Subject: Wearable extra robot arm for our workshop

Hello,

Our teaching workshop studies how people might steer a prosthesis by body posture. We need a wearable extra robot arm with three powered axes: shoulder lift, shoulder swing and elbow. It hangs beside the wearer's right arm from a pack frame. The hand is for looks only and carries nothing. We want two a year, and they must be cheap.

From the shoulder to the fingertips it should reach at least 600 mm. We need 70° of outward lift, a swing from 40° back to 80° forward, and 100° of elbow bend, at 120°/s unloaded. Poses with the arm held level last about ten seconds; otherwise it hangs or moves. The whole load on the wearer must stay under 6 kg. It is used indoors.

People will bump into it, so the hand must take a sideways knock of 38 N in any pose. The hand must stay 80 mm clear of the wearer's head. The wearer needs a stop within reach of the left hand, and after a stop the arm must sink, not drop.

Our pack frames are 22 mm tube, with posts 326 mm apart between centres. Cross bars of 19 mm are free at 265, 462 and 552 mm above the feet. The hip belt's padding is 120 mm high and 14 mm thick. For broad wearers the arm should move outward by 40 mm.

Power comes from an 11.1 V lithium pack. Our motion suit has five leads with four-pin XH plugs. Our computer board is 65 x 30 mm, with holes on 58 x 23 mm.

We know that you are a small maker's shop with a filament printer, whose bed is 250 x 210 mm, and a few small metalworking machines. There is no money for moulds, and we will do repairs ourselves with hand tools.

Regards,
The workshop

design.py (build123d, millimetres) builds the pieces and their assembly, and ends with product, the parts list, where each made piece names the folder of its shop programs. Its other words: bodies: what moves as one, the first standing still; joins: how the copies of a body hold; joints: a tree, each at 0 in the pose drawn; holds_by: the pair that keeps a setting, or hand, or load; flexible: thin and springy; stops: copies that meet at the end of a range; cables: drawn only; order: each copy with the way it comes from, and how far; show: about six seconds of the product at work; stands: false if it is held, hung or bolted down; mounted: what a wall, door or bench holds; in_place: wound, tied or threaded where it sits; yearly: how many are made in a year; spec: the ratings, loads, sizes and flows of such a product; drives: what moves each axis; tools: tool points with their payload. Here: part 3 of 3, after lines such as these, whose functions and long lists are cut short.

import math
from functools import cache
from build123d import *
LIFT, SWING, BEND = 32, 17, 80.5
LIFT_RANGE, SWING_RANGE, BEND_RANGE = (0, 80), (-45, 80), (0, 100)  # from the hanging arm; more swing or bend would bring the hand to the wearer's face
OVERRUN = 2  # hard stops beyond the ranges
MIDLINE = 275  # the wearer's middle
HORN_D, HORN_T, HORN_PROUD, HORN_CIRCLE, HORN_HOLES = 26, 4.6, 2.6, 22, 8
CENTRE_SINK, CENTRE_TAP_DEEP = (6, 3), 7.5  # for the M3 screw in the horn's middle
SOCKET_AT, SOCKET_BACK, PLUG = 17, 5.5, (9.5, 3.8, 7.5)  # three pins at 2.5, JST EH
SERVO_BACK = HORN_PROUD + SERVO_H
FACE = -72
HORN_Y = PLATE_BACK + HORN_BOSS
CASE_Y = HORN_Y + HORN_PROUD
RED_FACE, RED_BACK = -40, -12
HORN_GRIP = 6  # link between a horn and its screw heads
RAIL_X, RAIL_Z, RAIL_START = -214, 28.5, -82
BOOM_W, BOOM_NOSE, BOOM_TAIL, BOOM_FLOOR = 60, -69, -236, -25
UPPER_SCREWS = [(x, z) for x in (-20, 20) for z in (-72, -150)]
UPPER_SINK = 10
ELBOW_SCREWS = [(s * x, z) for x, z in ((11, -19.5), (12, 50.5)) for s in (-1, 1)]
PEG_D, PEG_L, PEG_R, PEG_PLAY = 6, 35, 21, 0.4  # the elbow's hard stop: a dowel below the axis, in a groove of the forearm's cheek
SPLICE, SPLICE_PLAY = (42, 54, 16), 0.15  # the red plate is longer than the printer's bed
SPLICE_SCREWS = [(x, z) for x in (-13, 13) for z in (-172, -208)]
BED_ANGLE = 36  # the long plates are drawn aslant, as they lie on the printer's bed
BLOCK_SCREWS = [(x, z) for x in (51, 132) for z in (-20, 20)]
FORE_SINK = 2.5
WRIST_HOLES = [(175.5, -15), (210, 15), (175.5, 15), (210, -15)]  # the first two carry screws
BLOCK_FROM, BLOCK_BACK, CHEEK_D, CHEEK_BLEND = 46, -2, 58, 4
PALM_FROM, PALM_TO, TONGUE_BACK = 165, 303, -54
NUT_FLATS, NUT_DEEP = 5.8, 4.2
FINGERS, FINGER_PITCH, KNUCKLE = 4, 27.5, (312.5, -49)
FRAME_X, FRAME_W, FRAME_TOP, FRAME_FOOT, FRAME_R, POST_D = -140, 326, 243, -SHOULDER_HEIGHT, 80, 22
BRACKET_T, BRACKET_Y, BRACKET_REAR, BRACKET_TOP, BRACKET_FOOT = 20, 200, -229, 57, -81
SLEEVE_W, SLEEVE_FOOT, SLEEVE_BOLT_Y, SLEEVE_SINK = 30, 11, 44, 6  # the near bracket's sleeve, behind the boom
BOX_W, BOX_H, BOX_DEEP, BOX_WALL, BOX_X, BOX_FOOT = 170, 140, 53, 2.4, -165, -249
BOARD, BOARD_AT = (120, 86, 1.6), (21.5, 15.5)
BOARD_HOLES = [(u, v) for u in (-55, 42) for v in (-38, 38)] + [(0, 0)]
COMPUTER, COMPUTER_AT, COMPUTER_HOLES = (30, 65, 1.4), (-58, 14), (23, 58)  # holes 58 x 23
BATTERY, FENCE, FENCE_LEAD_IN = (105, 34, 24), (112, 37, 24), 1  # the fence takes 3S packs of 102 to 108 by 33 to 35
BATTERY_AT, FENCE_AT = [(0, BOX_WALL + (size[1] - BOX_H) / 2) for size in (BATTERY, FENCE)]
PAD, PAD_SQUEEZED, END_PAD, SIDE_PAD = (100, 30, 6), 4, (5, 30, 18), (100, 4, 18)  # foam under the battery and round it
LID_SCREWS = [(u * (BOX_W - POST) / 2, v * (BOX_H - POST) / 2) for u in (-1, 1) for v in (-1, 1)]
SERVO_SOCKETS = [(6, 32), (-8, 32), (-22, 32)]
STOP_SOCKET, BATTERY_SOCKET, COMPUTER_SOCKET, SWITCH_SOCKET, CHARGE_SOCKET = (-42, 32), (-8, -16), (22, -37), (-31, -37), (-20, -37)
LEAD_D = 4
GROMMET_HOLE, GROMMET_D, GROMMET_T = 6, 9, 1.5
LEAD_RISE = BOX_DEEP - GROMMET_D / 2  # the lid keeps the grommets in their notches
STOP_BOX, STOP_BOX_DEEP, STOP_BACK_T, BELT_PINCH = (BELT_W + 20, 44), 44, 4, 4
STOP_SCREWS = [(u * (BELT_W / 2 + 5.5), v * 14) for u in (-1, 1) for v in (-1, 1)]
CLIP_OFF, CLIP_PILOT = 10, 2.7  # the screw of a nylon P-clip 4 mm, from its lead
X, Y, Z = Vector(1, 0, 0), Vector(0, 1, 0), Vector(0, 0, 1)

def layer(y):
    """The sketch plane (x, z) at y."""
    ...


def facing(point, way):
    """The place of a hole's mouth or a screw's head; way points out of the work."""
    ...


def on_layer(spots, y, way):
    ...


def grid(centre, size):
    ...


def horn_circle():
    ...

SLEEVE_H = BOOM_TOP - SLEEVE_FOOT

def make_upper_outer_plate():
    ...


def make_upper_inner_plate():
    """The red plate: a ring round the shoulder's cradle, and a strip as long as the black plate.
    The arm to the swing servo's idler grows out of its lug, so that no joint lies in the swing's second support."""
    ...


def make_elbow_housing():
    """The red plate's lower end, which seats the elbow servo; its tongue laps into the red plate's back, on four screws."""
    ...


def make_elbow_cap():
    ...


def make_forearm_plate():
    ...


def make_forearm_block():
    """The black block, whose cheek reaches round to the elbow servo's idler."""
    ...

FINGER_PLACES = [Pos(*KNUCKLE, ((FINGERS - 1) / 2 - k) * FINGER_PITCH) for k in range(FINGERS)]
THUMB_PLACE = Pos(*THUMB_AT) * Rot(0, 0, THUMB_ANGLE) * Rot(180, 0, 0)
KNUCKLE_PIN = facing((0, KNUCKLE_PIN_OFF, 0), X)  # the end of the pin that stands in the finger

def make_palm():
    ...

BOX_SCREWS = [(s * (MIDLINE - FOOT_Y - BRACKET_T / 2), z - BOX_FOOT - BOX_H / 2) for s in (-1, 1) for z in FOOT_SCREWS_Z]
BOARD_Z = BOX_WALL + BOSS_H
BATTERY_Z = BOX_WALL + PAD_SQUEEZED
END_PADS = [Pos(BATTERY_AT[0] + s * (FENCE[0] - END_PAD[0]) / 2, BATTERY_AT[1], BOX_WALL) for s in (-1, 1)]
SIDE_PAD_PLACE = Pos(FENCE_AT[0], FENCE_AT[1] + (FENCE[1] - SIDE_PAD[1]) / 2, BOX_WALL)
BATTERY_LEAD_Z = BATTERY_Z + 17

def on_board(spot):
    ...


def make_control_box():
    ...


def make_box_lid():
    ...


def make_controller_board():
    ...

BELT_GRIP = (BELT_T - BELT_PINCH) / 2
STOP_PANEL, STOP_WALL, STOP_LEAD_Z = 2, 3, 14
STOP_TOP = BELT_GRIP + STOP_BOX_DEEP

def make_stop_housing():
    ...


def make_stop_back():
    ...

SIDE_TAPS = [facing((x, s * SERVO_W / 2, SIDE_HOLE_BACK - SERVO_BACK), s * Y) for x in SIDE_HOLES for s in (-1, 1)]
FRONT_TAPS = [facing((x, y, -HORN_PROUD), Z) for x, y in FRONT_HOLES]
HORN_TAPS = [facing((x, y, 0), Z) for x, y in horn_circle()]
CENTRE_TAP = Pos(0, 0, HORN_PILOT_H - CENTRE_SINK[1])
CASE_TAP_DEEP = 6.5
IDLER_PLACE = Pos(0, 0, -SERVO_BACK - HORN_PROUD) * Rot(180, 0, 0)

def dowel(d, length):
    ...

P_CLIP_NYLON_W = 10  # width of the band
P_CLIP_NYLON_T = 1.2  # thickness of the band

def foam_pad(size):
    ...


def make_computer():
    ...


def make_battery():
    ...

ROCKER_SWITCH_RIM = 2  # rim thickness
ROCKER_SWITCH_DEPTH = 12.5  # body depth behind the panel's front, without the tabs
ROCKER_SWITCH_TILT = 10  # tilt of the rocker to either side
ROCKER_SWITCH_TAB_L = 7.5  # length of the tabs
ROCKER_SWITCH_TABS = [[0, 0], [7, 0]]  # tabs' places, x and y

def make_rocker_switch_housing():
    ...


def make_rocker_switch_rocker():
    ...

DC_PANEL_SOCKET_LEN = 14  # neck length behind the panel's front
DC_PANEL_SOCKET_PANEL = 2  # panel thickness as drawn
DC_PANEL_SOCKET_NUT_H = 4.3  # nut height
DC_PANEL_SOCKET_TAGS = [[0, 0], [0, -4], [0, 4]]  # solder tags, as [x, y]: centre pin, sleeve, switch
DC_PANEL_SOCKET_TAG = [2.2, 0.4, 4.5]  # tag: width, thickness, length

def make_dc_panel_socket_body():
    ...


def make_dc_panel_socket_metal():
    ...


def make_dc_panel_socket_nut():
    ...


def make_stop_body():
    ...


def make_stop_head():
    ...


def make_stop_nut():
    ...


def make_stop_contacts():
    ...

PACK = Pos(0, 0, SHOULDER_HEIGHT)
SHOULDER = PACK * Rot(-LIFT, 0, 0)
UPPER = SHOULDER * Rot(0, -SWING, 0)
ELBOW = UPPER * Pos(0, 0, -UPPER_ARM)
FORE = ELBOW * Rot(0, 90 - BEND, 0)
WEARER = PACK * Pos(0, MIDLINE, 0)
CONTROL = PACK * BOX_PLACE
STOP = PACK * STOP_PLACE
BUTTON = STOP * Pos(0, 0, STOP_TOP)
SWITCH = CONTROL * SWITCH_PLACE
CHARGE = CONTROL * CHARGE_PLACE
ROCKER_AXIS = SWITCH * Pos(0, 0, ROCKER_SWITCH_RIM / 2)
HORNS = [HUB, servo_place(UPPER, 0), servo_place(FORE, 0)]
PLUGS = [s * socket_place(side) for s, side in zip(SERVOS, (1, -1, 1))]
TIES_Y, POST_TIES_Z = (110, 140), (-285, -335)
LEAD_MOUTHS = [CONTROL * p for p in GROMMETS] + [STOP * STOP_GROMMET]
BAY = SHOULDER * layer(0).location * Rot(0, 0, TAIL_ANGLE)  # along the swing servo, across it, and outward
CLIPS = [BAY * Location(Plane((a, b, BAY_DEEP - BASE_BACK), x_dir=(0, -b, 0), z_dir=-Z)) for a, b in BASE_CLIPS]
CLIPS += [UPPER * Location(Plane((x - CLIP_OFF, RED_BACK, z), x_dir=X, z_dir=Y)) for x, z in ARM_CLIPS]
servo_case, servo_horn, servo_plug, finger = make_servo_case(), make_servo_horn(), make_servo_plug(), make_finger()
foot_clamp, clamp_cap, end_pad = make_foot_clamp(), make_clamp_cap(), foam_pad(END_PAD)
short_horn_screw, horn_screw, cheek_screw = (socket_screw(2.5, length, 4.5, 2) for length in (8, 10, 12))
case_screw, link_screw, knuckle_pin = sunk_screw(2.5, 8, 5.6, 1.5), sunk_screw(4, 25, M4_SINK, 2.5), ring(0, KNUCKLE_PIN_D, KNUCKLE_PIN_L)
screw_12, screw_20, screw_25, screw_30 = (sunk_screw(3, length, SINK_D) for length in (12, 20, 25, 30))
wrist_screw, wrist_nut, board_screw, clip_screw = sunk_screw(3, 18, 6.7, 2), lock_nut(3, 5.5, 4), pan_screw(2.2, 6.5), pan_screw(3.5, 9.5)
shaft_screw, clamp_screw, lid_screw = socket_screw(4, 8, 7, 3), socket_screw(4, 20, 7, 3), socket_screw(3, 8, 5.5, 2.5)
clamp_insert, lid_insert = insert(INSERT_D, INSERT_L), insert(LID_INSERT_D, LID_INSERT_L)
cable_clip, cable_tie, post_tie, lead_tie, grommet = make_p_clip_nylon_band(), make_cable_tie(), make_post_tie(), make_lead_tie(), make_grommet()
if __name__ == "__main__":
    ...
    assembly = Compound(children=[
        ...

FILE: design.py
        *[HORNS[1] * IDLER_PLACE * p * Pos(0, 0, HORN_GRIP) * horn_screw for p in HORN_TAPS[1::2]],  # Idler screw
        *[FORE * p * cheek_screw for p in on_layer(horn_circle()[1::2], BLOCK_BACK, Y)],  # Cheek screw
        UPPER * Rot(0, 90 - BED_ANGLE, 0) * make_upper_outer_plate(),  # Upper arm outer plate-1
        UPPER * Rot(0, 90 - BED_ANGLE, 0) * make_upper_inner_plate(),  # Upper arm inner plate-1
        *[UPPER * p * screw_30 for p in on_layer(UPPER_SCREWS, RED_BACK - UPPER_SINK, Y)],  # Upper arm screw
        ELBOW * make_elbow_housing(),  # Elbow housing-1
        ELBOW * facing((0, RED_FACE, -PEG_R), Y) * dowel(PEG_D, PEG_L),  # Elbow stop pin-1
        *[UPPER * p * clamp_insert for p in on_layer(SPLICE_SCREWS, RED_BACK - SPLICE[2], Y)],  # Splice insert
        *[UPPER * p * link_screw for p in on_layer(SPLICE_SCREWS, RED_BACK, Y)],  # Splice screw
        ELBOW * make_elbow_cap(),  # Elbow cap-1
        *[ELBOW * p * screw_30 for p in on_layer(ELBOW_SCREWS, RED_BACK - UPPER_SINK, Y)],  # Elbow cap screw
        FORE * Rot(0, -BED_ANGLE, 0) * make_forearm_plate(),  # Forearm plate-1
        FORE * make_forearm_block(),  # Forearm block-1
        *[FORE * p * screw_20 for p in on_layer(BLOCK_SCREWS, FACE + FORE_SINK, -Y)],  # Block screw
        FORE * make_palm(),  # Palm-1
        *[FORE * p * wrist_screw for p in on_layer(WRIST_HOLES[:2], FACE, -Y)],  # Wrist screw

        *[FORE * layer(TONGUE_BACK - NUT_DEEP).location * Pos(x, z) * Rot(180, 0, 0) * wrist_nut for x, z in WRIST_HOLES[:2]],  # Wrist nut
        *[FORE * p * finger for p in FINGER_PLACES + [THUMB_PLACE]],  # Finger
        *[FORE * p * KNUCKLE_PIN * Rot(180, 0, 0) * knuckle_pin for p in FINGER_PLACES + [THUMB_PLACE]],  # Knuckle pin
        *[p * Pos(CLIP_OFF, 0, 0) * Rot(0, 0, 180) * cable_clip for p in CLIPS],  # Cable clip
        *[p * Pos(0, 0, 2 * P_CLIP_NYLON_T + 0.2) * clip_screw for p in CLIPS],  # Clip screw
        *[PACK * Pos(RAIL_X, y, SLEEVE_FOOT + SLEEVE_H / 2) * cable_tie for y in TIES_Y],  # Cable tie
        *[WEARER * Pos(FRAME_X, FRAME_W / 2, z) * post_tie for z in POST_TIES_Z],  # Post tie
        *[p * grommet for p in LEAD_MOUTHS],  # Grommet
        *[p * Pos(0, 0, -2 * GROMMET_T) * lead_tie for p in LEAD_MOUTHS],  # Lead tie
        CONTROL * make_control_box(),  # Control box-1
        *[CONTROL * Pos(u, v, BOX_WALL) * screw_12 for u, v in BOX_SCREWS],  # Box screw
        CONTROL * Pos(*BOARD_AT, BOARD_Z) * make_controller_board(),  # Controller board-1
        *[CONTROL * Pos(*on_board(hole), BOARD_Z + BOARD[2]) * board_screw for hole in BOARD_HOLES],  # Board screw
        CONTROL * Pos(*COMPUTER_AT, BOARD_Z) * make_computer(),  # Computer-1
        *[CONTROL * Pos(u, v, BOARD_Z + COMPUTER[2]) * board_screw for u, v in grid(COMPUTER_AT, COMPUTER_HOLES)],  # Computer screw
        CONTROL * Pos(*BATTERY_AT, BOX_WALL) * foam_pad(PAD),  # Battery pad-1
        *[CONTROL * p * end_pad for p in END_PADS],  # End pad
        CONTROL * SIDE_PAD_PLACE * foam_pad(SIDE_PAD),  # Side pad-1
        CONTROL * Pos(*BATTERY_AT, BATTERY_Z) * make_battery(),  # Battery-1
        SWITCH * make_rocker_switch_housing(),  # Power switch housing-1
        ROCKER_AXIS * Rot(0, 2 * ROCKER_SWITCH_TILT, 0) * Pos(0, 0, -ROCKER_SWITCH_RIM / 2) * make_rocker_switch_rocker(),  # Power switch rocker-1
        CHARGE * make_dc_panel_socket_body(),  # Charging socket body-1
        CHARGE * make_dc_panel_socket_metal(),  # Charging socket contacts-1
        CHARGE * Pos(0, 0, DC_PANEL_SOCKET_PANEL - BOX_WALL) * make_dc_panel_socket_nut(),  # Charging socket nut-1
        *[CONTROL * Pos(u, v, BOX_DEEP) * lid_insert for u, v in LID_SCREWS],  # Lid insert
        CONTROL * Pos(0, 0, BOX_DEEP) * make_box_lid(),  # Box lid-1
        *[CONTROL * Pos(u, v, BOX_DEEP + BOX_WALL) * lid_screw for u, v in LID_SCREWS],  # Lid screw
        STOP * make_stop_housing(),  # Stop housing-1
        STOP * Pos(0, 0, -BELT_GRIP) * make_stop_back(),  # Stop back-1
        *[STOP * facing((u, v, -BELT_GRIP - STOP_BACK_T), -Z) * screw_12 for u, v in STOP_SCREWS],  # Stop screw
        BUTTON * make_stop_body(),  # Stop button body-1
        BUTTON * make_stop_head(),  # Stop button head-1
        BUTTON * make_stop_nut(),  # Stop button nut-1
        BUTTON * make_stop_contacts(),  # Stop button contacts-1
    ])


# ---- The product
def at(link, *point):
    return [round(v, 3) for v in (link * Pos(*point)).position]


def along(link, *way):
    return [round(v, 5) for v in ((link * Pos(*way)).position - link.position).normalized()]


def copies(name, last, first=1):
    return [f"{name}-{k}" for k in range(first, last + 1)]


def taps(places, d, pitch, depth):
    return [{"male": False, "d": d, "pitch": pitch, "from": at(p, 0, 0, 0), "to": at(p, 0, 0, -depth)} for p in places]


def printed(folder, colour, material="PLA"):
    return {"folder": folder, "material": material, "finish": colour}


def put(names, link, way, travel):
    return {"put": names, "from": along(link, *way), "travel": travel}


def route(body, link, *rows):
    return [[body, at(link, *point), along(link, *way)] for point, way in rows]


RED, BLACK, BRIGHT = "#d8261e plastic", "#1c1c1e plastic", "zinc steel"
SERVO = "bus servo 540 size 12 V 4.4 A, 272.5:1, 10.6 N m, with absolute encoder, driver, horn and idler"
RUCKSACK = "load-carrier pack frame with harness"
ROCKER = "rectangular rocker switch 21 x 15, cut-out 19.2 x 13, 1-pole, 6 A"
STOP_BUTTON = "emergency stop button 16 mm, 30 mm head, twist release, 2 NC"
OUT, IN = (0, -1, 0), (0, 1, 0)
CHARGER = "DC barrel socket, panel 5.5 x 2.5, M12, 24 V 5 A"
PLUG_TOP = BOARD_Z + BOARD[2] + 9
XT60_HEADER, XT60_TOP = (BOARD_Z + BOARD[2] + high for high in (16, 30))  # the board's half; the mated pair with its sleeved solder cups
EYE = LEAD_D / 2 + P_CLIP_NYLON_T


def from_box(socket):
    u, v = on_board(socket)
    return route("pack", CONTROL, ((u, v, PLUG_TOP), (0, 0, 1)), ((u, v, LEAD_RISE - 15), (0, 0, 1)), ((u, v + 15, LEAD_RISE), (0, 1, 0)), ((u, BOX_H / 2 + 3, LEAD_RISE), (0, 1, 0)))


def to_rail(k):
    """Servo lead k: up from the box, through the bracket's window and along the front of its sleeve."""
    y, x, z = MIDLINE - on_board(SERVO_SOCKETS[k])[0], RAIL_X + (SLEEVE_W + LEAD_D) / 2 + 0.2, SLEEVE_FOOT + SLEEVE_H / 2 + (k - 1) * (LEAD_D + 0.2)
    return from_box(SERVO_SOCKETS[k]) + route("pack", PACK, ((-196, y, -76), (0.3, 0, 1)), ((-189, y, -40), (0, 0, 1)), ((-187, BRACKET_Y + BRACKET_T, z - 14), (0, -1, 0.25)),
                                              ((-189, BRACKET_Y - 8, z - 8), (-0.15, -1, 0.2)), ((x, TIES_Y[1] + 3, z), OUT), ((x, TIES_Y[0] - 3, z), OUT))


def over_boom(k):
    """Up from the sleeve, and slack along the boom's top."""
    return route("pack", PACK, ((-195 + 3 * k, 70, 47 + 3 * k), (-0.1, -1, 0.6)), ((-196 + 4 * k, 32 + 3 * k, 55), (0.2, -1, 0)), ((-170, 6 + 4 * k, 53), (1, -0.3, -0.15)), ((-129, 4 * k, 46), (1, 0, 0)), ((-85, 10 + 4 * k, 51), (1, 0.5, 0.1)))


def into(body, plug):
    return route(body, plug, ((0, 0, PLUG[2]), (0, 0, -1)))


def through_clip(body, clip, way):
    return route(body, clip, *[((CLIP_OFF, s * way * (P_CLIP_NYLON_W / 2 + 1), EYE), (0, way, 0)) for s in (-1, 1)])


def from_pins(socket, pin, high):
    """One core of a two-pin plug, up from the board and toward the left wall."""
    u, v = on_board(socket)
    return route("pack", CONTROL, ((u + pin * 1.25, v, PLUG_TOP), (0, 0, 1)), ((u - 14, v - 3, high + 1.5 * pin), (-1, -0.1, 0)))


# Supply: lithium pack with protection and balancing board, 11.1 V (12.6 V charged), 2.2 Ah, with a 15 A fuse on the controller board.
# It is charged in the shut box, from a 12.6 V, 2 A lithium charger, through the socket in the left wall and a 3 A fuse.
# Control rail: 11.1 V, 1.5 A fuse and the power switch; it feeds the converter and the stop button, whose two NC contacts feed one relay's coil each.
# Servo rail: 11.1 V, 13.2 A with all three stalled, through two 16 A relays in series. With the first closed, the rail is filled for 0.1 s through 10 ohm before the second closes.
# That feed comes through the stop button, and has a transistor switch of its own, off unless the microcontroller drives it, and a 0.2 A self-resetting fuse.
# The microcontroller reads the stop loop, the rail and the point between the relays, which is at 0 V with all off and at 11.1 V if the second relay is welded.
# After a stop or with a contact welded it leaves both relays and that switch open until it is restarted.
# Without power the changeover relay lays 1 ohm across the rail, and a suppressor clamps it: the motors brake, and the arm sinks onto its stops at about 65 degrees a second.
# Logic rail: 5 V, 2 A from the converter: microcontroller, computer and the five sockets of the motion suit, which is a garment of its own and isn't drawn.
# Each servo has its driver and encoder inside and no holding brake. The controller lowers the arm when one reports 55 C, before it shuts down at 60 C.
# Each has a 3 A fuse, a 10 A plug at the board and a three-core lead of 0.34 mm2 (AWG 22, for the servo's JST EH contacts) of its own, and draws 1.2 A with the arm level.
# The servo's own socket is rated 3 A without end: a stall of 4.4 A is cut to that after half a second, and opens the fuse if it lasts.
cables = [
    {"d": LEAD_D, "finish": "#2b46c8 plastic", "through": to_rail(0) + route("pack", PACK, ((-199, 82, 6), (-0.6, -0.7, -0.8)), ((-250, 62, -10), (-1, -0.2, -0.2))) + route("pack", PLUGS[0], ((0, 0, 24), (0, 0, -1))) + into("pack", PLUGS[0])},  # lift
    {"d": LEAD_D, "finish": "#2b46c8 plastic", "through": to_rail(1) + over_boom(0) + route("shoulder", SHOULDER, ((-36, 0, 67), (1, 0.1, 0))) + through_clip("shoulder", CLIPS[0], -1)
     + route("shoulder", BAY, ((23, -17, -6), (-0.6, -1, 0)), ((SOCKET_AT, -33, 6), (0, 0, 1)), ((SOCKET_AT, -21, -HORN_Y + SOCKET_BACK - SERVO_BACK), (0, 1, 0))) + into("shoulder", PLUGS[1])},  # swing
    {"d": LEAD_D, "finish": "#2b46c8 plastic", "through": to_rail(2) + over_boom(1) + route("shoulder", SHOULDER, ((-41, 2, 62), (1, 0.1, 0))) + through_clip("shoulder", CLIPS[1], 1)
     + route("shoulder", BAY, ((19, 3, -11), (-1, -0.1, -0.2)))
     + route("upper arm", UPPER, ((20, 15, -14), (0.4, 0, -1)), ((24, 13, -46), (-0.2, -0.5, -1))) + through_clip("upper arm", CLIPS[2], 1) + through_clip("upper arm", CLIPS[3], 1)
     + route("upper arm", UPPER, ((-26, -9, -227), (-1, -0.1, -1)), ((-39, -16, -246), (0, -0.2, -1))) + route("upper arm", PLUGS[2], ((0, 0, 16), (0, 0, -1))) + into("upper arm", PLUGS[2])},  # elbow
    {"d": LEAD_D, "finish": "black rubber", "through": from_box(STOP_SOCKET) + route("pack", WEARER, ((-207, 45, -91), (0.2, 1, 0)), ((-188, 104, -115), (0.2, 0.6, -1)),
                                                                                    *[((FRAME_X - (POST_D + LEAD_D) / 2, FRAME_W / 2, z), (0, 0, -1)) for z in (POST_TIES_Z[0] + 10, POST_TIES_Z[1] - 5)], ((-150, 177, -367), (0.4, 0.6, -1)), ((-120, 188, -392), (1, 0, -0.3)))
     + route("pack", STOP, ((0, 28, STOP_LEAD_Z), (0, -1, 0)), ((0, 14, STOP_LEAD_Z), (0, -1, 0)), ((4.4, 6.6, STOP_TOP - 34), (0.4, -1, 0.4)))},  # stop button, four cores
    *[{"d": 3, "finish": finish, "through": route("pack", CONTROL, *[((BATTERY[0] / 2 + out, BATTERY_AT[1] + s * 4, BATTERY_LEAD_Z), (1, 0, 0)) for out in (0, 6)], ((72 - s * 3, -36, 36), (0, 1, 0.7)),
                                                  ((42, -18 - s * 3, XT60_TOP + 9), (-1, 0, 0)), ((on_board(BATTERY_SOCKET)[0] - s * 3.6, on_board(BATTERY_SOCKET)[1] - 9, XT60_TOP + 9), (0, 1, 0)),
                                                  *[((on_board(BATTERY_SOCKET)[0] - s * 3.6, on_board(BATTERY_SOCKET)[1], z), (0, 0, -1)) for z in (XT60_TOP, XT60_HEADER)])}
      for s, finish in ((1, "red rubber"), (-1, "black rubber"))],  # battery, 2.5 mm2
    {"d": 3, "finish": "grey plastic", "through": route("pack", CONTROL, ((*on_board(COMPUTER_SOCKET), PLUG_TOP), (0, 0, 1)), ((34, 2, 36), (-0.5, 1, 0)), ((-28, 18, 36), (-1, 0, 0)), ((COMPUTER_AT[0] + 11.5, 18, BOARD_Z + COMPUTER[2] + 8.5), (0, 0, -1)))},  # 5 V and serial
    *[{"d": 1.6, "finish": "red plastic", "through": from_pins(SWITCH_SOCKET, s, 33) + route("pack", SWITCH, *[((x, y, -ROCKER_SWITCH_DEPTH - ROCKER_SWITCH_TAB_L - back), (0, 0, 1)) for back in (12, 0)])}
      for s, (x, y) in zip((-1, 1), ROCKER_SWITCH_TABS)],  # power switch
    *[{"d": 1.6, "finish": finish, "through": from_pins(CHARGE_SOCKET, s, 39) + route("pack", CHARGE, *[((x, y, -DC_PANEL_SOCKET_LEN - DC_PANEL_SOCKET_TAG[2] - back), (0, 0, 1)) for back in (12, 0)])}
      for s, finish, (x, y) in zip((-1, 1), ("red plastic", "black plastic"), DC_PANEL_SOCKET_TAGS)],  # charging socket
]

product = {
    "name": "Wearable extra robot arm, three axes, on a pack frame",
    "yearly": 2,
    "pieces": {
        # PETG where a servo warms the print or an insert sits in it, and for the stop guard, clamp caps and box lid, else PLA
        "Boom": printed("boom", RED),
        "Outer side plate": printed("outer_side_plate", RED, "PETG"),
        "Inner side plate": printed("inner_side_plate", RED, "PETG"),
        "Shoulder base": printed("shoulder_base", BLACK, "PETG"),
        "Stop guard": printed("stop_guard", RED, "PETG"),
        "Shoulder cap": printed("shoulder_cap", BLACK, "PETG"),
        "Upper arm outer plate": printed("upper_outer_plate", BLACK, "PETG"),
        "Upper arm inner plate": printed("upper_inner_plate", RED, "PETG"),
        "Elbow housing": printed("elbow_housing", RED, "PETG"),
        "Elbow cap": printed("elbow_cap", RED, "PETG"),
        "Forearm plate": printed("forearm_plate", RED, "PETG"),
        "Forearm block": printed("forearm_block", BLACK, "PETG"),
        "Palm": printed("palm", RED),
        "Finger": printed("finger", BLACK),
        "Rail bracket": printed("rail_bracket", RED, "PETG"),
        "End bracket": printed("end_bracket", RED, "PETG"),
        "Foot clamp": printed("foot_clamp", RED, "PETG"),
        "Clamp cap": printed("clamp_cap", BLACK, "PETG"),
        "Control box": printed("control_box", BLACK, "PETG"),
        "Box lid": printed("box_lid", BLACK, "PETG"),
        "Stop housing": printed("stop_housing", BLACK),
        "Stop back": printed("stop_back", BLACK),
        "Cross rail": {"folder": "cross_rail", "material": "aluminium 6063-T6", "finish": "aluminium"},
        "Tie rail": {"folder": "tie_rail", "material": "aluminium 6063-T6", "finish": "aluminium"},
        "Lift shaft": {"folder": "lift_shaft", "material": "alloy steel 42CrMo4", "finish": "ground steel"},
        "Shaft crank": {"folder": "shaft_crank", "material": "aluminium 7075-T6", "finish": "aluminium"},
        "Horn hub": {"folder": "horn_hub", "material": "aluminium 6061-T6", "finish": "aluminium"},
        "Controller board": {"folder": "controller_board", "material": "FR4", "finish": "green plastic"},
        "Servo case": {"bought": SERVO, "material": "aluminium", "finish": "#26262a paint", "grams": 157, "threads": taps(SIDE_TAPS + FRONT_TAPS, 2.5, 0.45, CASE_TAP_DEEP)},
        "Servo horn": {"bought": SERVO, "material": "aluminium", "finish": "aluminium", "grams": 8, "threads": taps(HORN_TAPS, 2.5, 0.45, HORN_T) + taps([CENTRE_TAP], 3, 0.5, CENTRE_TAP_DEEP)},
        "Servo idler": {"bought": SERVO, "material": "aluminium", "finish": "aluminium", "grams": 9, "threads": taps(HORN_TAPS, 2.5, 0.45, HORN_T)},
        "Servo plug": {"bought": "JST EHR-3 plug, keyed, 3 pins at 2.5", "material": "PA6", "finish": "white plastic", "grams": 0.4},
        "Bearing outer ring": {"bought": "BEARING 6900"},
        "Bearing inner ring": {"bought": "BEARING 6900"},
        "Hub pin": {"bought": "slotted spring pin ISO 8752 4 x 16, heavy duty, 11.24 kN", "material": "spring steel", "finish": "oiled spring steel", "grams": 0.9},
        # Screws that go into metal are set with thread locker, but for those of the lid and those with lock nuts.
        "Hub screw": {"bought": "ISO4762 M2.5x8"},
        "Tab screw": {"bought": "ISO4762 M2.5x8", "finish": BRIGHT},
        "Tab washer": {"bought": "ISO7089 M2.5"},
        "Horn screw": {"bought": "ISO4762 M2.5x10", "finish": BRIGHT},
        "Centre screw": {"bought": "ISO4762 M3x6", "finish": BRIGHT},
        "Idler screw": {"bought": "ISO4762 M2.5x10"},
        "Cheek screw": {"bought": "ISO4762 M2.5x12"},
        "Knuckle pin": {"bought": "ISO2338 3x20"},
        "Case screw": {"bought": "ISO10642 M2.5x8"},
        "Shaft screw": {"bought": "ISO4762 M4x8"},
        "Neck screw": {"bought": "ISO10642 M4x16"},
        "Neck nut": {"bought": "ISO10511 M4"},
        "Elbow stop pin": {"bought": "ISO2338 6x35"},
        "Lid screw": {"bought": "ISO4762 M3x8"},
        "Lid insert": {"bought": "INSERT M3x6"},
        "Clamp screw": {"bought": "ISO4762 M4x20"},
        **{name: {"bought": "INSERT M4x8"} for name in ("Clamp insert", "Cradle insert", "Splice insert")},
        **{name: {"bought": "ISO10642 M4x25"} for name in ("Cradle screw", "Splice screw")},
        "Sleeve bolt": {"bought": "ISO4762 M5x10", "finish": BRIGHT},
        "Boom bolt": {"bought": "ISO4762 M5x16", "finish": BRIGHT},
        "Bracket bolt": {"bought": "ISO4762 M5x25", "finish": BRIGHT},
        "Tie bolt": {"bought": "ISO4762 M5x30"},
        "Washer": {"bought": "ISO7089 M5"},
        "Slot nut": {"bought": "sliding T-slot nut for 20 profile, slot 6, M5", "material": "mild steel", "finish": "zinc steel", "grams": 2, "threads": taps([Pos(0, 0, 1)], 5, 0.8, 4.3)},
        "Wrist screw": {"bought": "ISO10642 M3x18", "finish": BRIGHT},
        "Wrist nut": {"bought": "ISO10511 M3"},
        "Side plate screw": {"bought": "WOOD 3x25"},
        "Block screw": {"bought": "WOOD 3x20"},
        **{name: {"bought": "WOOD 3x30"} for name in ("Upper arm screw", "Elbow cap screw")},
        **{name: {"bought": "WOOD 3x12"} for name in ("Box screw", "Stop screw")},
        **{name: {"bought": "TAPPING 2.2x6.5"} for name in ("Board screw", "Computer screw")},
        "Clip screw": {"bought": "TAPPING 3.5x9.5"},
        "Cable clip": {"bought": "nylon P-clip 4 mm, 10 wide, M4, black", "material": "PA6", "finish": "black plastic", "grams": 0.6},
        **{name: {"bought": f"cable tie {size}, nylon", "material": "PA6", "finish": "black plastic", "grams": grams, "flexible": True}
           for name, size, grams in (("Cable tie", "3.6 x 200", 0.8), ("Post tie", "3.6 x 140", 0.5), ("Lead tie", "2.5 x 100", 0.2))},
        "Grommet": {"bought": "rubber grommet for a 6 mm hole, 6 x 4, 1.5 mm panel", "material": "rubber", "finish": "black rubber", "grams": 0.2, "flexible": True},
        "Battery pad": {"bought": "self-adhesive foam pad 100 x 30 x 6", "material": "foam", "finish": "black rubber", "grams": 2},
        "End pad": {"bought": "self-adhesive foam pad 30 x 18 x 5", "material": "foam", "finish": "black rubber", "grams": 0.3},
        "Side pad": {"bought": "self-adhesive foam pad 100 x 18 x 4", "material": "foam", "finish": "black rubber", "grams": 0.8},
        "Charging socket body": {"bought": CHARGER, "material": "PA6-GF30", "finish": "black plastic", "grams": 2, "threads": [{"male": True, "d": 12, "pitch": 1, "from": [0, 0, -DC_PANEL_SOCKET_LEN], "to": [0, 0, 0]}]},
        "Charging socket contacts": {"bought": CHARGER, "material": "brass", "finish": "nickel", "grams": 0.55},
        "Charging socket nut": {"bought": CHARGER, "material": "brass", "finish": "nickel", "grams": 2, "threads": taps([Pos(0, 0, -DC_PANEL_SOCKET_PANEL)], 12, 1, DC_PANEL_SOCKET_NUT_H)},
        "Power switch housing": {"bought": ROCKER, "material": "PA6", "finish": "black plastic", "grams": 2.8},
        "Power switch rocker": {"bought": ROCKER, "material": "PA6", "finish": "black plastic", "grams": 0.9},
        "Computer": {"bought": "single-board computer 65 x 30, 5 V 1 W", "material": "FR4", "finish": "green plastic", "grams": 12},
        "Battery": {"bought": "lithium polymer battery 3S 11.1 V 2200 mAh 25C with protection and balancing board and thermistor, XT60 lead", "material": "plastic", "finish": "blue plastic", "grams": 185},
        "Stop button body": {"bought": STOP_BUTTON, "material": "PA6", "finish": "black plastic", "grams": 5, "threads": [{"male": True, "d": 16, "pitch": 1, "from": [0, 0, -9.5], "to": [0, 0, -0.5]}]},
        "Stop button head": {"bought": STOP_BUTTON, "material": "PA6", "finish": "red plastic", "grams": 6},
        "Stop button nut": {"bought": STOP_BUTTON, "material": "PA6", "finish": "grey plastic", "grams": 1.5, "threads": taps([Pos(0, 0, -STOP_PANEL)], 16, 1, 3.9)},
        "Stop button contacts": {"bought": STOP_BUTTON, "material": "PA6", "finish": "grey plastic", "grams": 5},
        "Pack frame": {"bought": RUCKSACK, "material": "aluminium", "finish": "#202022 paint", "grams": 900},
        "Pack hood": {"bought": RUCKSACK, "material": "fabric", "finish": "black fabric", "grams": 110},
        "Back pad": {"bought": RUCKSACK, "material": "foam", "finish": "black fabric", "grams": 120},
        "Hip belt": {"bought": RUCKSACK, "material": "foam", "finish": "black fabric", "grams": 420},
        "Right strap": {"bought": RUCKSACK, "material": "foam", "finish": "black fabric", "grams": 130},
        "Left strap": {"bought": RUCKSACK, "material": "foam", "finish": "black fabric", "grams": 130},
    },
    "bodies": {
        "pack": ["Pack frame-1", "Boom-1"],
        "shoulder": ["Servo horn-1", "Centre screw-1", "Horn hub-1", *copies("Hub screw", 8), "Hub pin-1", "Lift shaft-1", *copies("Bearing inner ring", 2), "Shoulder base-1", "Shaft crank-1", *copies("Shaft screw", 2),
                     *copies("Neck screw", 2), *copies("Neck nut", 2), "Stop guard-1",
                     "Shoulder cap-1", *copies("Cradle insert", 4), *copies("Cradle screw", 4), "Servo case-2", "Servo plug-2", *copies("Case screw", 4), *copies("Cable clip", 2), *copies("Clip screw", 2)],
        "upper arm": ["Upper arm outer plate-1", "Upper arm inner plate-1", *copies("Upper arm screw", 4), "Servo horn-2", "Centre screw-2", "Servo idler-1", *copies("Horn screw", 8),
                      *copies("Idler screw", 4), "Elbow housing-1", "Elbow stop pin-1", *copies("Splice insert", 4), *copies("Splice screw", 4), "Elbow cap-1", *copies("Elbow cap screw", 4), "Servo case-3", "Servo plug-3",
                      *copies("Case screw", 8, 5), *copies("Cable clip", 4, 3), *copies("Clip screw", 4, 3)],
        "forearm": ["Forearm plate-1", "Forearm block-1", *copies("Block screw", 4), "Servo horn-3", "Centre screw-3", "Servo idler-2", *copies("Horn screw", 16, 9),
                    *copies("Cheek screw", 4), "Palm-1", *copies("Wrist screw", 2), *copies("Wrist nut", 2), *copies("Finger", FINGERS + 1), *copies("Knuckle pin", FINGERS + 1)],
        "stop head": ["Stop button head-1"],
        "rocker": ["Power switch rocker-1"],
    },
    "joins": [
        *[[name, "Palm-1", "glue"] for name in copies("Finger", FINGERS + 1) + copies("Knuckle pin", FINGERS + 1)],
        *[[f"Knuckle pin-{k}", f"Finger-{k}", "glue"] for k in range(1, FINGERS + 2)],
        ["Hub pin-1", "Lift shaft-1", "press"], ["Hub pin-1", "Horn hub-1", "press"],
        ["Elbow stop pin-1", "Elbow housing-1", "glue"],  # it stands on the cap, and the cheek keeps it in
        *[[name, "Boom-1", "press"] for name in copies("Bearing outer ring", 2)],  # each against its shoulder, where the hub's nose and the guard's collar keep it
        *[[name, "Lift shaft-1", "press"] for name in copies("Bearing inner ring", 2)],  # a push fit on the h6 shaft
        *[[f"Servo plug-{k}", f"Servo case-{k}", "press"] for k in (1, 2, 3)],  # held by the plug's friction catch
        # The inserts are knurled and are melted in
        *[[name, host, "press"] for name, host in zip(copies("Clamp insert", 12), ["Rail bracket-1"] * 4 + ["End bracket-1"] * 4 + ["Foot clamp-1"] * 2 + ["Foot clamp-2"] * 2)],
        *[[name, host, "press"] for kind, host in (("Lid insert", "Control box-1"), ("Cradle insert", "Shoulder cap-1"), ("Splice insert", "Upper arm inner plate-1")) for name in copies(kind, 4)],
        *[[name, "Rail bracket-1", "tie"] for name in copies("Cable tie", 2)],
        *[[name, "Pack frame-1", "tie"] for name in copies("Post tie", 2)],
        *[[name, "Control box-1", "glue"] for name in ["Battery pad-1", "Side pad-1", *copies("End pad", 2)]], ["Power switch housing-1", "Control box-1", "snap"],
    ],
    # The controller limits swing and bend together, so that the hand stays 100 mm off the wearer's head.
    "joints": [
        {"name": "lift", "type": "hinge", "on": "pack", "moves": "shoulder", "at": at(PACK, BOOM_NOSE, 0, 0), "axis": [-1, 0, 0], "range": [a - LIFT for a in LIFT_RANGE]},
        {"name": "swing", "type": "hinge", "on": "shoulder", "moves": "upper arm", "at": at(SHOULDER, 0, CASE_Y, 0), "axis": along(SHOULDER, *OUT), "range": [a - SWING for a in SWING_RANGE]},
        {"name": "elbow", "type": "hinge", "on": "upper arm", "moves": "forearm", "at": at(ELBOW, 0, CASE_Y, 0), "axis": along(ELBOW, *OUT), "range": [a - BEND for a in BEND_RANGE]},
        {"name": "stop", "type": "slide", "on": "pack", "moves": "stop head", "at": at(BUTTON, 0, 0, 5), "axis": along(BUTTON, 0, 0, -1), "range": [0, 4], "holds_by": ["Stop button head-1", "Stop button body-1"]},  # latches inside, and is twisted to let go
        {"name": "power", "type": "hinge", "on": "pack", "moves": "rocker", "at": at(ROCKER_AXIS, 0, 0, 0), "axis": along(SWITCH, 0, 1, 0), "range": [-2 * ROCKER_SWITCH_TILT, 0], "holds_by": ["Power switch rocker-1", "Power switch housing-1"]},
    ],
    "stops": [
        *[{"joint": "lift", "at": end + way * OVERRUN - LIFT, "between": ["Shaft crank-1", "Boom-1"]} for end, way in zip(LIFT_RANGE, (-1, 1))],
        *[{"joint": "swing", "at": end + way * OVERRUN - SWING, "between": ["Upper arm inner plate-1", "Shoulder cap-1"]} for end, way in zip(SWING_RANGE, (-1, 1))],
        *[{"joint": "elbow", "at": end + way * OVERRUN - BEND, "between": ["Forearm block-1", "Elbow stop pin-1"]} for end, way in zip(BEND_RANGE, (-1, 1))],
        {"joint": "stop", "at": 4, "between": ["Stop button head-1", "Stop button body-1"]},
    ],
    # Rated is what the servo bears without end, a fifth of its stall torque on this battery; the level, straight arm asks more and is held for seconds only.
    # Peak and speed (without load) are at 12 V, and 8% less at 11.1 V.
    "drives": [{"joint": joint, "by": [f"Servo case-{k}", f"Servo horn-{k}"], "rated": 1.95, "peak": 10.6, "speed": 180, "brake": False} for k, joint in enumerate(("lift", "swing", "elbow"), 1)],
    # The hand is cosmetic and carries nothing.
    "tools": [{"on": "Palm-1", "at": at(FORE, 421, -12, 0), "payload_kg": 0}],
    "cables": cables,
    "order": [
        {"put": ["Pack frame-1", "Pack hood-1", "Back pad-1", "Hip belt-1", "Right strap-1", "Left strap-1"]},
        # Each slot nut hangs loosely on its bolt before the rail slides in; the bolts are tightened when the piece is at its stop.
        {"group": "near bracket", "steps": [
            {"put": ["Rail bracket-1"]},
            put(copies("Clamp insert", 4), PACK, (1, 0, 0), 12), put(["Slot nut-3"], PACK, IN, 20), put(["Slot nut-5"], PACK, OUT, 25),
            put(["Washer-3", "Washer-7"], PACK, (0, 0, 1), 10), put(["Bracket bolt-1", "Sleeve bolt-1"], PACK, (0, 0, 1), 30)]},
        {"group": "rails", "steps": [
            {"put": ["End bracket-1"]},
            put(copies("Clamp insert", 8, 5), PACK, (1, 0, 0), 12), put(["Slot nut-4"], PACK, OUT, 20), put(["Washer-4"], PACK, (0, 0, 1), 10), put(["Bracket bolt-2"], PACK, (0, 0, 1), 30),
            put(["Cross rail-1"], PACK, OUT, 25), put(["@near bracket"], PACK, OUT, 310),
            put(["Tie rail-1"], PACK, (-1, 0, 0), 40),
            put(["Washer-5"], PACK, OUT, 10), put(["Tie bolt-1"], PACK, OUT, 35), put(["Washer-6"], PACK, IN, 10), put(["Tie bolt-2"], PACK, IN, 35)]},
        put(["@rails"], PACK, (-1, 0, 0), 40),
        {"group": "box", "steps": [
            {"put": ["Control box-1"]},
            put(copies("Foot clamp", 2), PACK, (1, 0, 0), 70), put(copies("Box screw", 4), CONTROL, (0, 0, 1), 60), put(copies("Clamp insert", 12, 9), PACK, (1, 0, 0), 12),
            put(copies("Lid insert", 4), CONTROL, (0, 0, 1), 10), put(["Battery pad-1"], CONTROL, (0, 0, 1), 55), put(copies("End pad", 2) + ["Side pad-1"], CONTROL, (0, 0, 1), 50),
            put(["Controller board-1"], CONTROL, (0, 0, 1), 50), put(copies("Board screw", 5), CONTROL, (0, 0, 1), 50),
            put(["Computer-1"], CONTROL, (0, 0, 1), 50), put(copies("Computer screw", 4), CONTROL, (0, 0, 1), 50),
            put(["Power switch housing-1", "Power switch rocker-1"], SWITCH, (0, 0, 1), 25),
            put(["Charging socket body-1", "Charging socket contacts-1"], CHARGE, (0, 0, 1), 25), put(["Charging socket nut-1"], CHARGE, (0, 0, -1), 20)]},
        put(["@box"], PACK, (-1, 0, 0), 40),
        put(copies("Clamp cap", 6), PACK, (1, 0, 0), 25), put(copies("Clamp screw", 12), PACK, (1, 0, 0), 25),
        {"group": "lift drive", "steps": [
            {"put": ["Servo case-1", "Servo horn-1"]},
            put(["Centre screw-1"], PACK, (1, 0, 0), 12), put(["Horn hub-1"], PACK, (1, 0, 0), 10), put(copies("Hub screw", 8), PACK, (1, 0, 0), 25),
            put(["Lift shaft-1"], PACK, (1, 0, 0), 20), put(["Hub pin-1"], SHOULDER, IN, 25)]},
        {"group": "boom", "steps": [
            {"put": ["Boom-1"]},
            put(["Bearing outer ring-1", "Bearing inner ring-1"], PACK, (-1, 0, 0), 20), put(["Bearing outer ring-2", "Bearing inner ring-2"], PACK, (1, 0, 0), 12),
            put(["@lift drive"], PACK, (-1, 0, 0), 210),
            put(["Outer side plate-1"], PACK, OUT, 25), put(["Tab washer-1", "Tab washer-3"], PACK, OUT, 10), put(copies("Side plate screw", 3) + ["Tab screw-1", "Tab screw-3"], PACK, OUT, 30),
            put(["Inner side plate-1"], PACK, IN, 25), put(["Tab washer-2", "Tab washer-4"], PACK, IN, 10), put(copies("Side plate screw", 6, 4) + ["Tab screw-2", "Tab screw-4"], PACK, IN, 30),
            put(["Slot nut-1"], PACK, OUT, 20), put(["Slot nut-2"], PACK, IN, 20), put(copies("Washer", 2), PACK, (0, 0, 1), 10), put(copies("Boom bolt", 2), PACK, (0, 0, 1), 25)]},
        {"group": "elbow drive", "steps": [
            {"put": ["Servo case-3", "Servo horn-3", "Servo idler-2"]},
            put(["Centre screw-3"], UPPER, OUT, 12), put(["Elbow cap-1"], UPPER, OUT, 25), put(copies("Case screw", 8, 5), UPPER, OUT, 15)]},
        {"group": "hand", "steps": [
            {"put": ["Palm-1"]},
            put(copies("Knuckle pin", FINGERS), FORE, (1, 0, 0), 30), put([f"Knuckle pin-{FINGERS + 1}"], FORE * THUMB_PLACE, (1, 0, 0), 25),
            put(copies("Finger", FINGERS), FORE, (1, 0, 0), 30), put([f"Finger-{FINGERS + 1}"], FORE * THUMB_PLACE, (1, 0, 0), 25), put(copies("Wrist nut", 2), FORE, IN, 10)]},
        {"group": "cradle", "steps": [{"put": ["Shoulder cap-1"]}, put(copies("Cradle insert", 4), SHOULDER, IN, 12)]},
        {"group": "red plate", "steps": [{"put": ["Upper arm inner plate-1"]}, put(copies("Splice insert", 4), UPPER, IN, 30)]},
        {"group": "base", "steps": [
            {"put": ["Shoulder base-1"]},
            put(copies("Neck nut", 2), SHOULDER, OUT, 12), put(["Shaft crank-1"], SHOULDER, IN, 10), put(copies("Neck screw", 2), SHOULDER, IN, 20)]},
        {"group": "arm", "steps": [
            {"put": ["Servo case-2", "Servo horn-2", "Servo idler-1"]},
            put(["Centre screw-2"], UPPER, OUT, 12), put(["Servo plug-2"], PLUGS[1], (0, 0, 1), 15),
            put(["@cradle"], UPPER, OUT, 55), put(copies("Case screw", 4), UPPER, OUT, 15),
            put(["Upper arm outer plate-1"], UPPER, OUT, 30), put(copies("Horn screw", 8), UPPER, OUT, 25),
            put(["@red plate"], UPPER, IN, 40), put(copies("Upper arm screw", 4), UPPER, IN, 45), put(copies("Idler screw", 4), UPPER, IN, 25),
            put(["Elbow housing-1"], UPPER, IN, 20), put(copies("Splice screw", 4), UPPER, IN, 30),
            put(["@elbow drive"], UPPER, OUT, 70), put(copies("Elbow cap screw", 4), UPPER, IN, 45), put(["Elbow stop pin-1"], UPPER, IN, 35), put(["Servo plug-3"], PLUGS[2], (0, 0, 1), 20),
            put(["Forearm block-1"], FORE, IN, 60), put(copies("Cheek screw", 4), FORE, IN, 20),
            put(["Forearm plate-1"], FORE, OUT, 20), put(copies("Horn screw", 16, 9) + copies("Block screw", 4), FORE, OUT, 25),
            put(["@hand"], FORE, IN, 20), put(copies("Wrist screw", 2), FORE, OUT, 25),
            put(["@base"], SHOULDER, IN, 25), put(copies("Cradle screw", 4), SHOULDER, IN, 30),
            put(copies("Cable clip", 4), UPPER, IN, 12), put(copies("Clip screw", 4), UPPER, IN, 20)]},
        {"group": "limb", "steps": [
            {"put": ["@boom"]},
            put(["Stop guard-1"], PACK, (1, 0, 0), 40), put(["@arm"], PACK, (1, 0, 0), 50), put(copies("Shaft screw", 2), SHOULDER, IN, 20)]},
        put(["@limb"], PACK, OUT, 130),  # against the sleeve; for a broad wearer it is clamped up to 50 further out
        put(["Servo plug-1"], PLUGS[0], (0, 0, 1), 15),
        {"put": copies("Cable tie", 2), "in_place": "tied"},
        {"group": "stop button", "steps": [
            {"put": ["Stop housing-1"]},
            put(["Grommet-5"], STOP, (0, 1, 0), 10), {"put": ["Lead tie-5"], "in_place": "tied"},
            put(["Stop button body-1", "Stop button head-1"], STOP, (0, 0, 1), 15), put(["Stop button nut-1"], STOP, (0, 0, -1), 55), put(["Stop button contacts-1"], STOP, (0, 0, -1), 55)]},
        put(["@stop button"], STOP, (0, 0, 1), 25), put(["Stop back-1"], STOP, (0, 0, -1), 20), put(copies("Stop screw", 4), STOP, (0, 0, -1), 20),
        put(copies("Grommet", 4), CONTROL, (0, 0, 1), 12), {"put": copies("Lead tie", 4) + copies("Post tie", 2), "in_place": "tied"},
        put(["Battery-1"], CONTROL, (0, 0, 1), 50), put(["Box lid-1"], CONTROL, (0, 0, 1), 30), put(copies("Lid screw", 4), CONTROL, (0, 0, 1), 20),
    ],
    "show": [
        {"move": {"lift": -24, "swing": -42, "elbow": 5}, "seconds": 1},
        {"move": {"lift": -22, "swing": 38, "elbow": -15}, "seconds": 0.9},
        {"move": {"lift": -24, "swing": -42, "elbow": 5}, "seconds": 0.9},
        {"move": {"lift": -18, "swing": 35, "elbow": 19}, "seconds": 1},
        {"move": {"lift": 40, "swing": 10, "elbow": -68}, "seconds": 1.2},
        {"move": {"lift": 0, "swing": 0, "elbow": 0}, "seconds": 1},
    ],
    "stands": False,
    "mounted": ["Pack frame-1"],
    # Loads: each servo at stall, and a sideways knock on the hand as hard as it takes to turn the lift servo back.
    "spec": {"grams": 4650, "volts": 11.1, "loads": [*[{"joint": joint, "newton_metres": 10.6} for joint in ("lift", "swing", "elbow")],
                                                     {"on": "Finger-2", "newtons": 38, "way": along(FORE, *IN), "at": at(FORE, 415, -22, FINGER_PITCH / 2)}]},
}
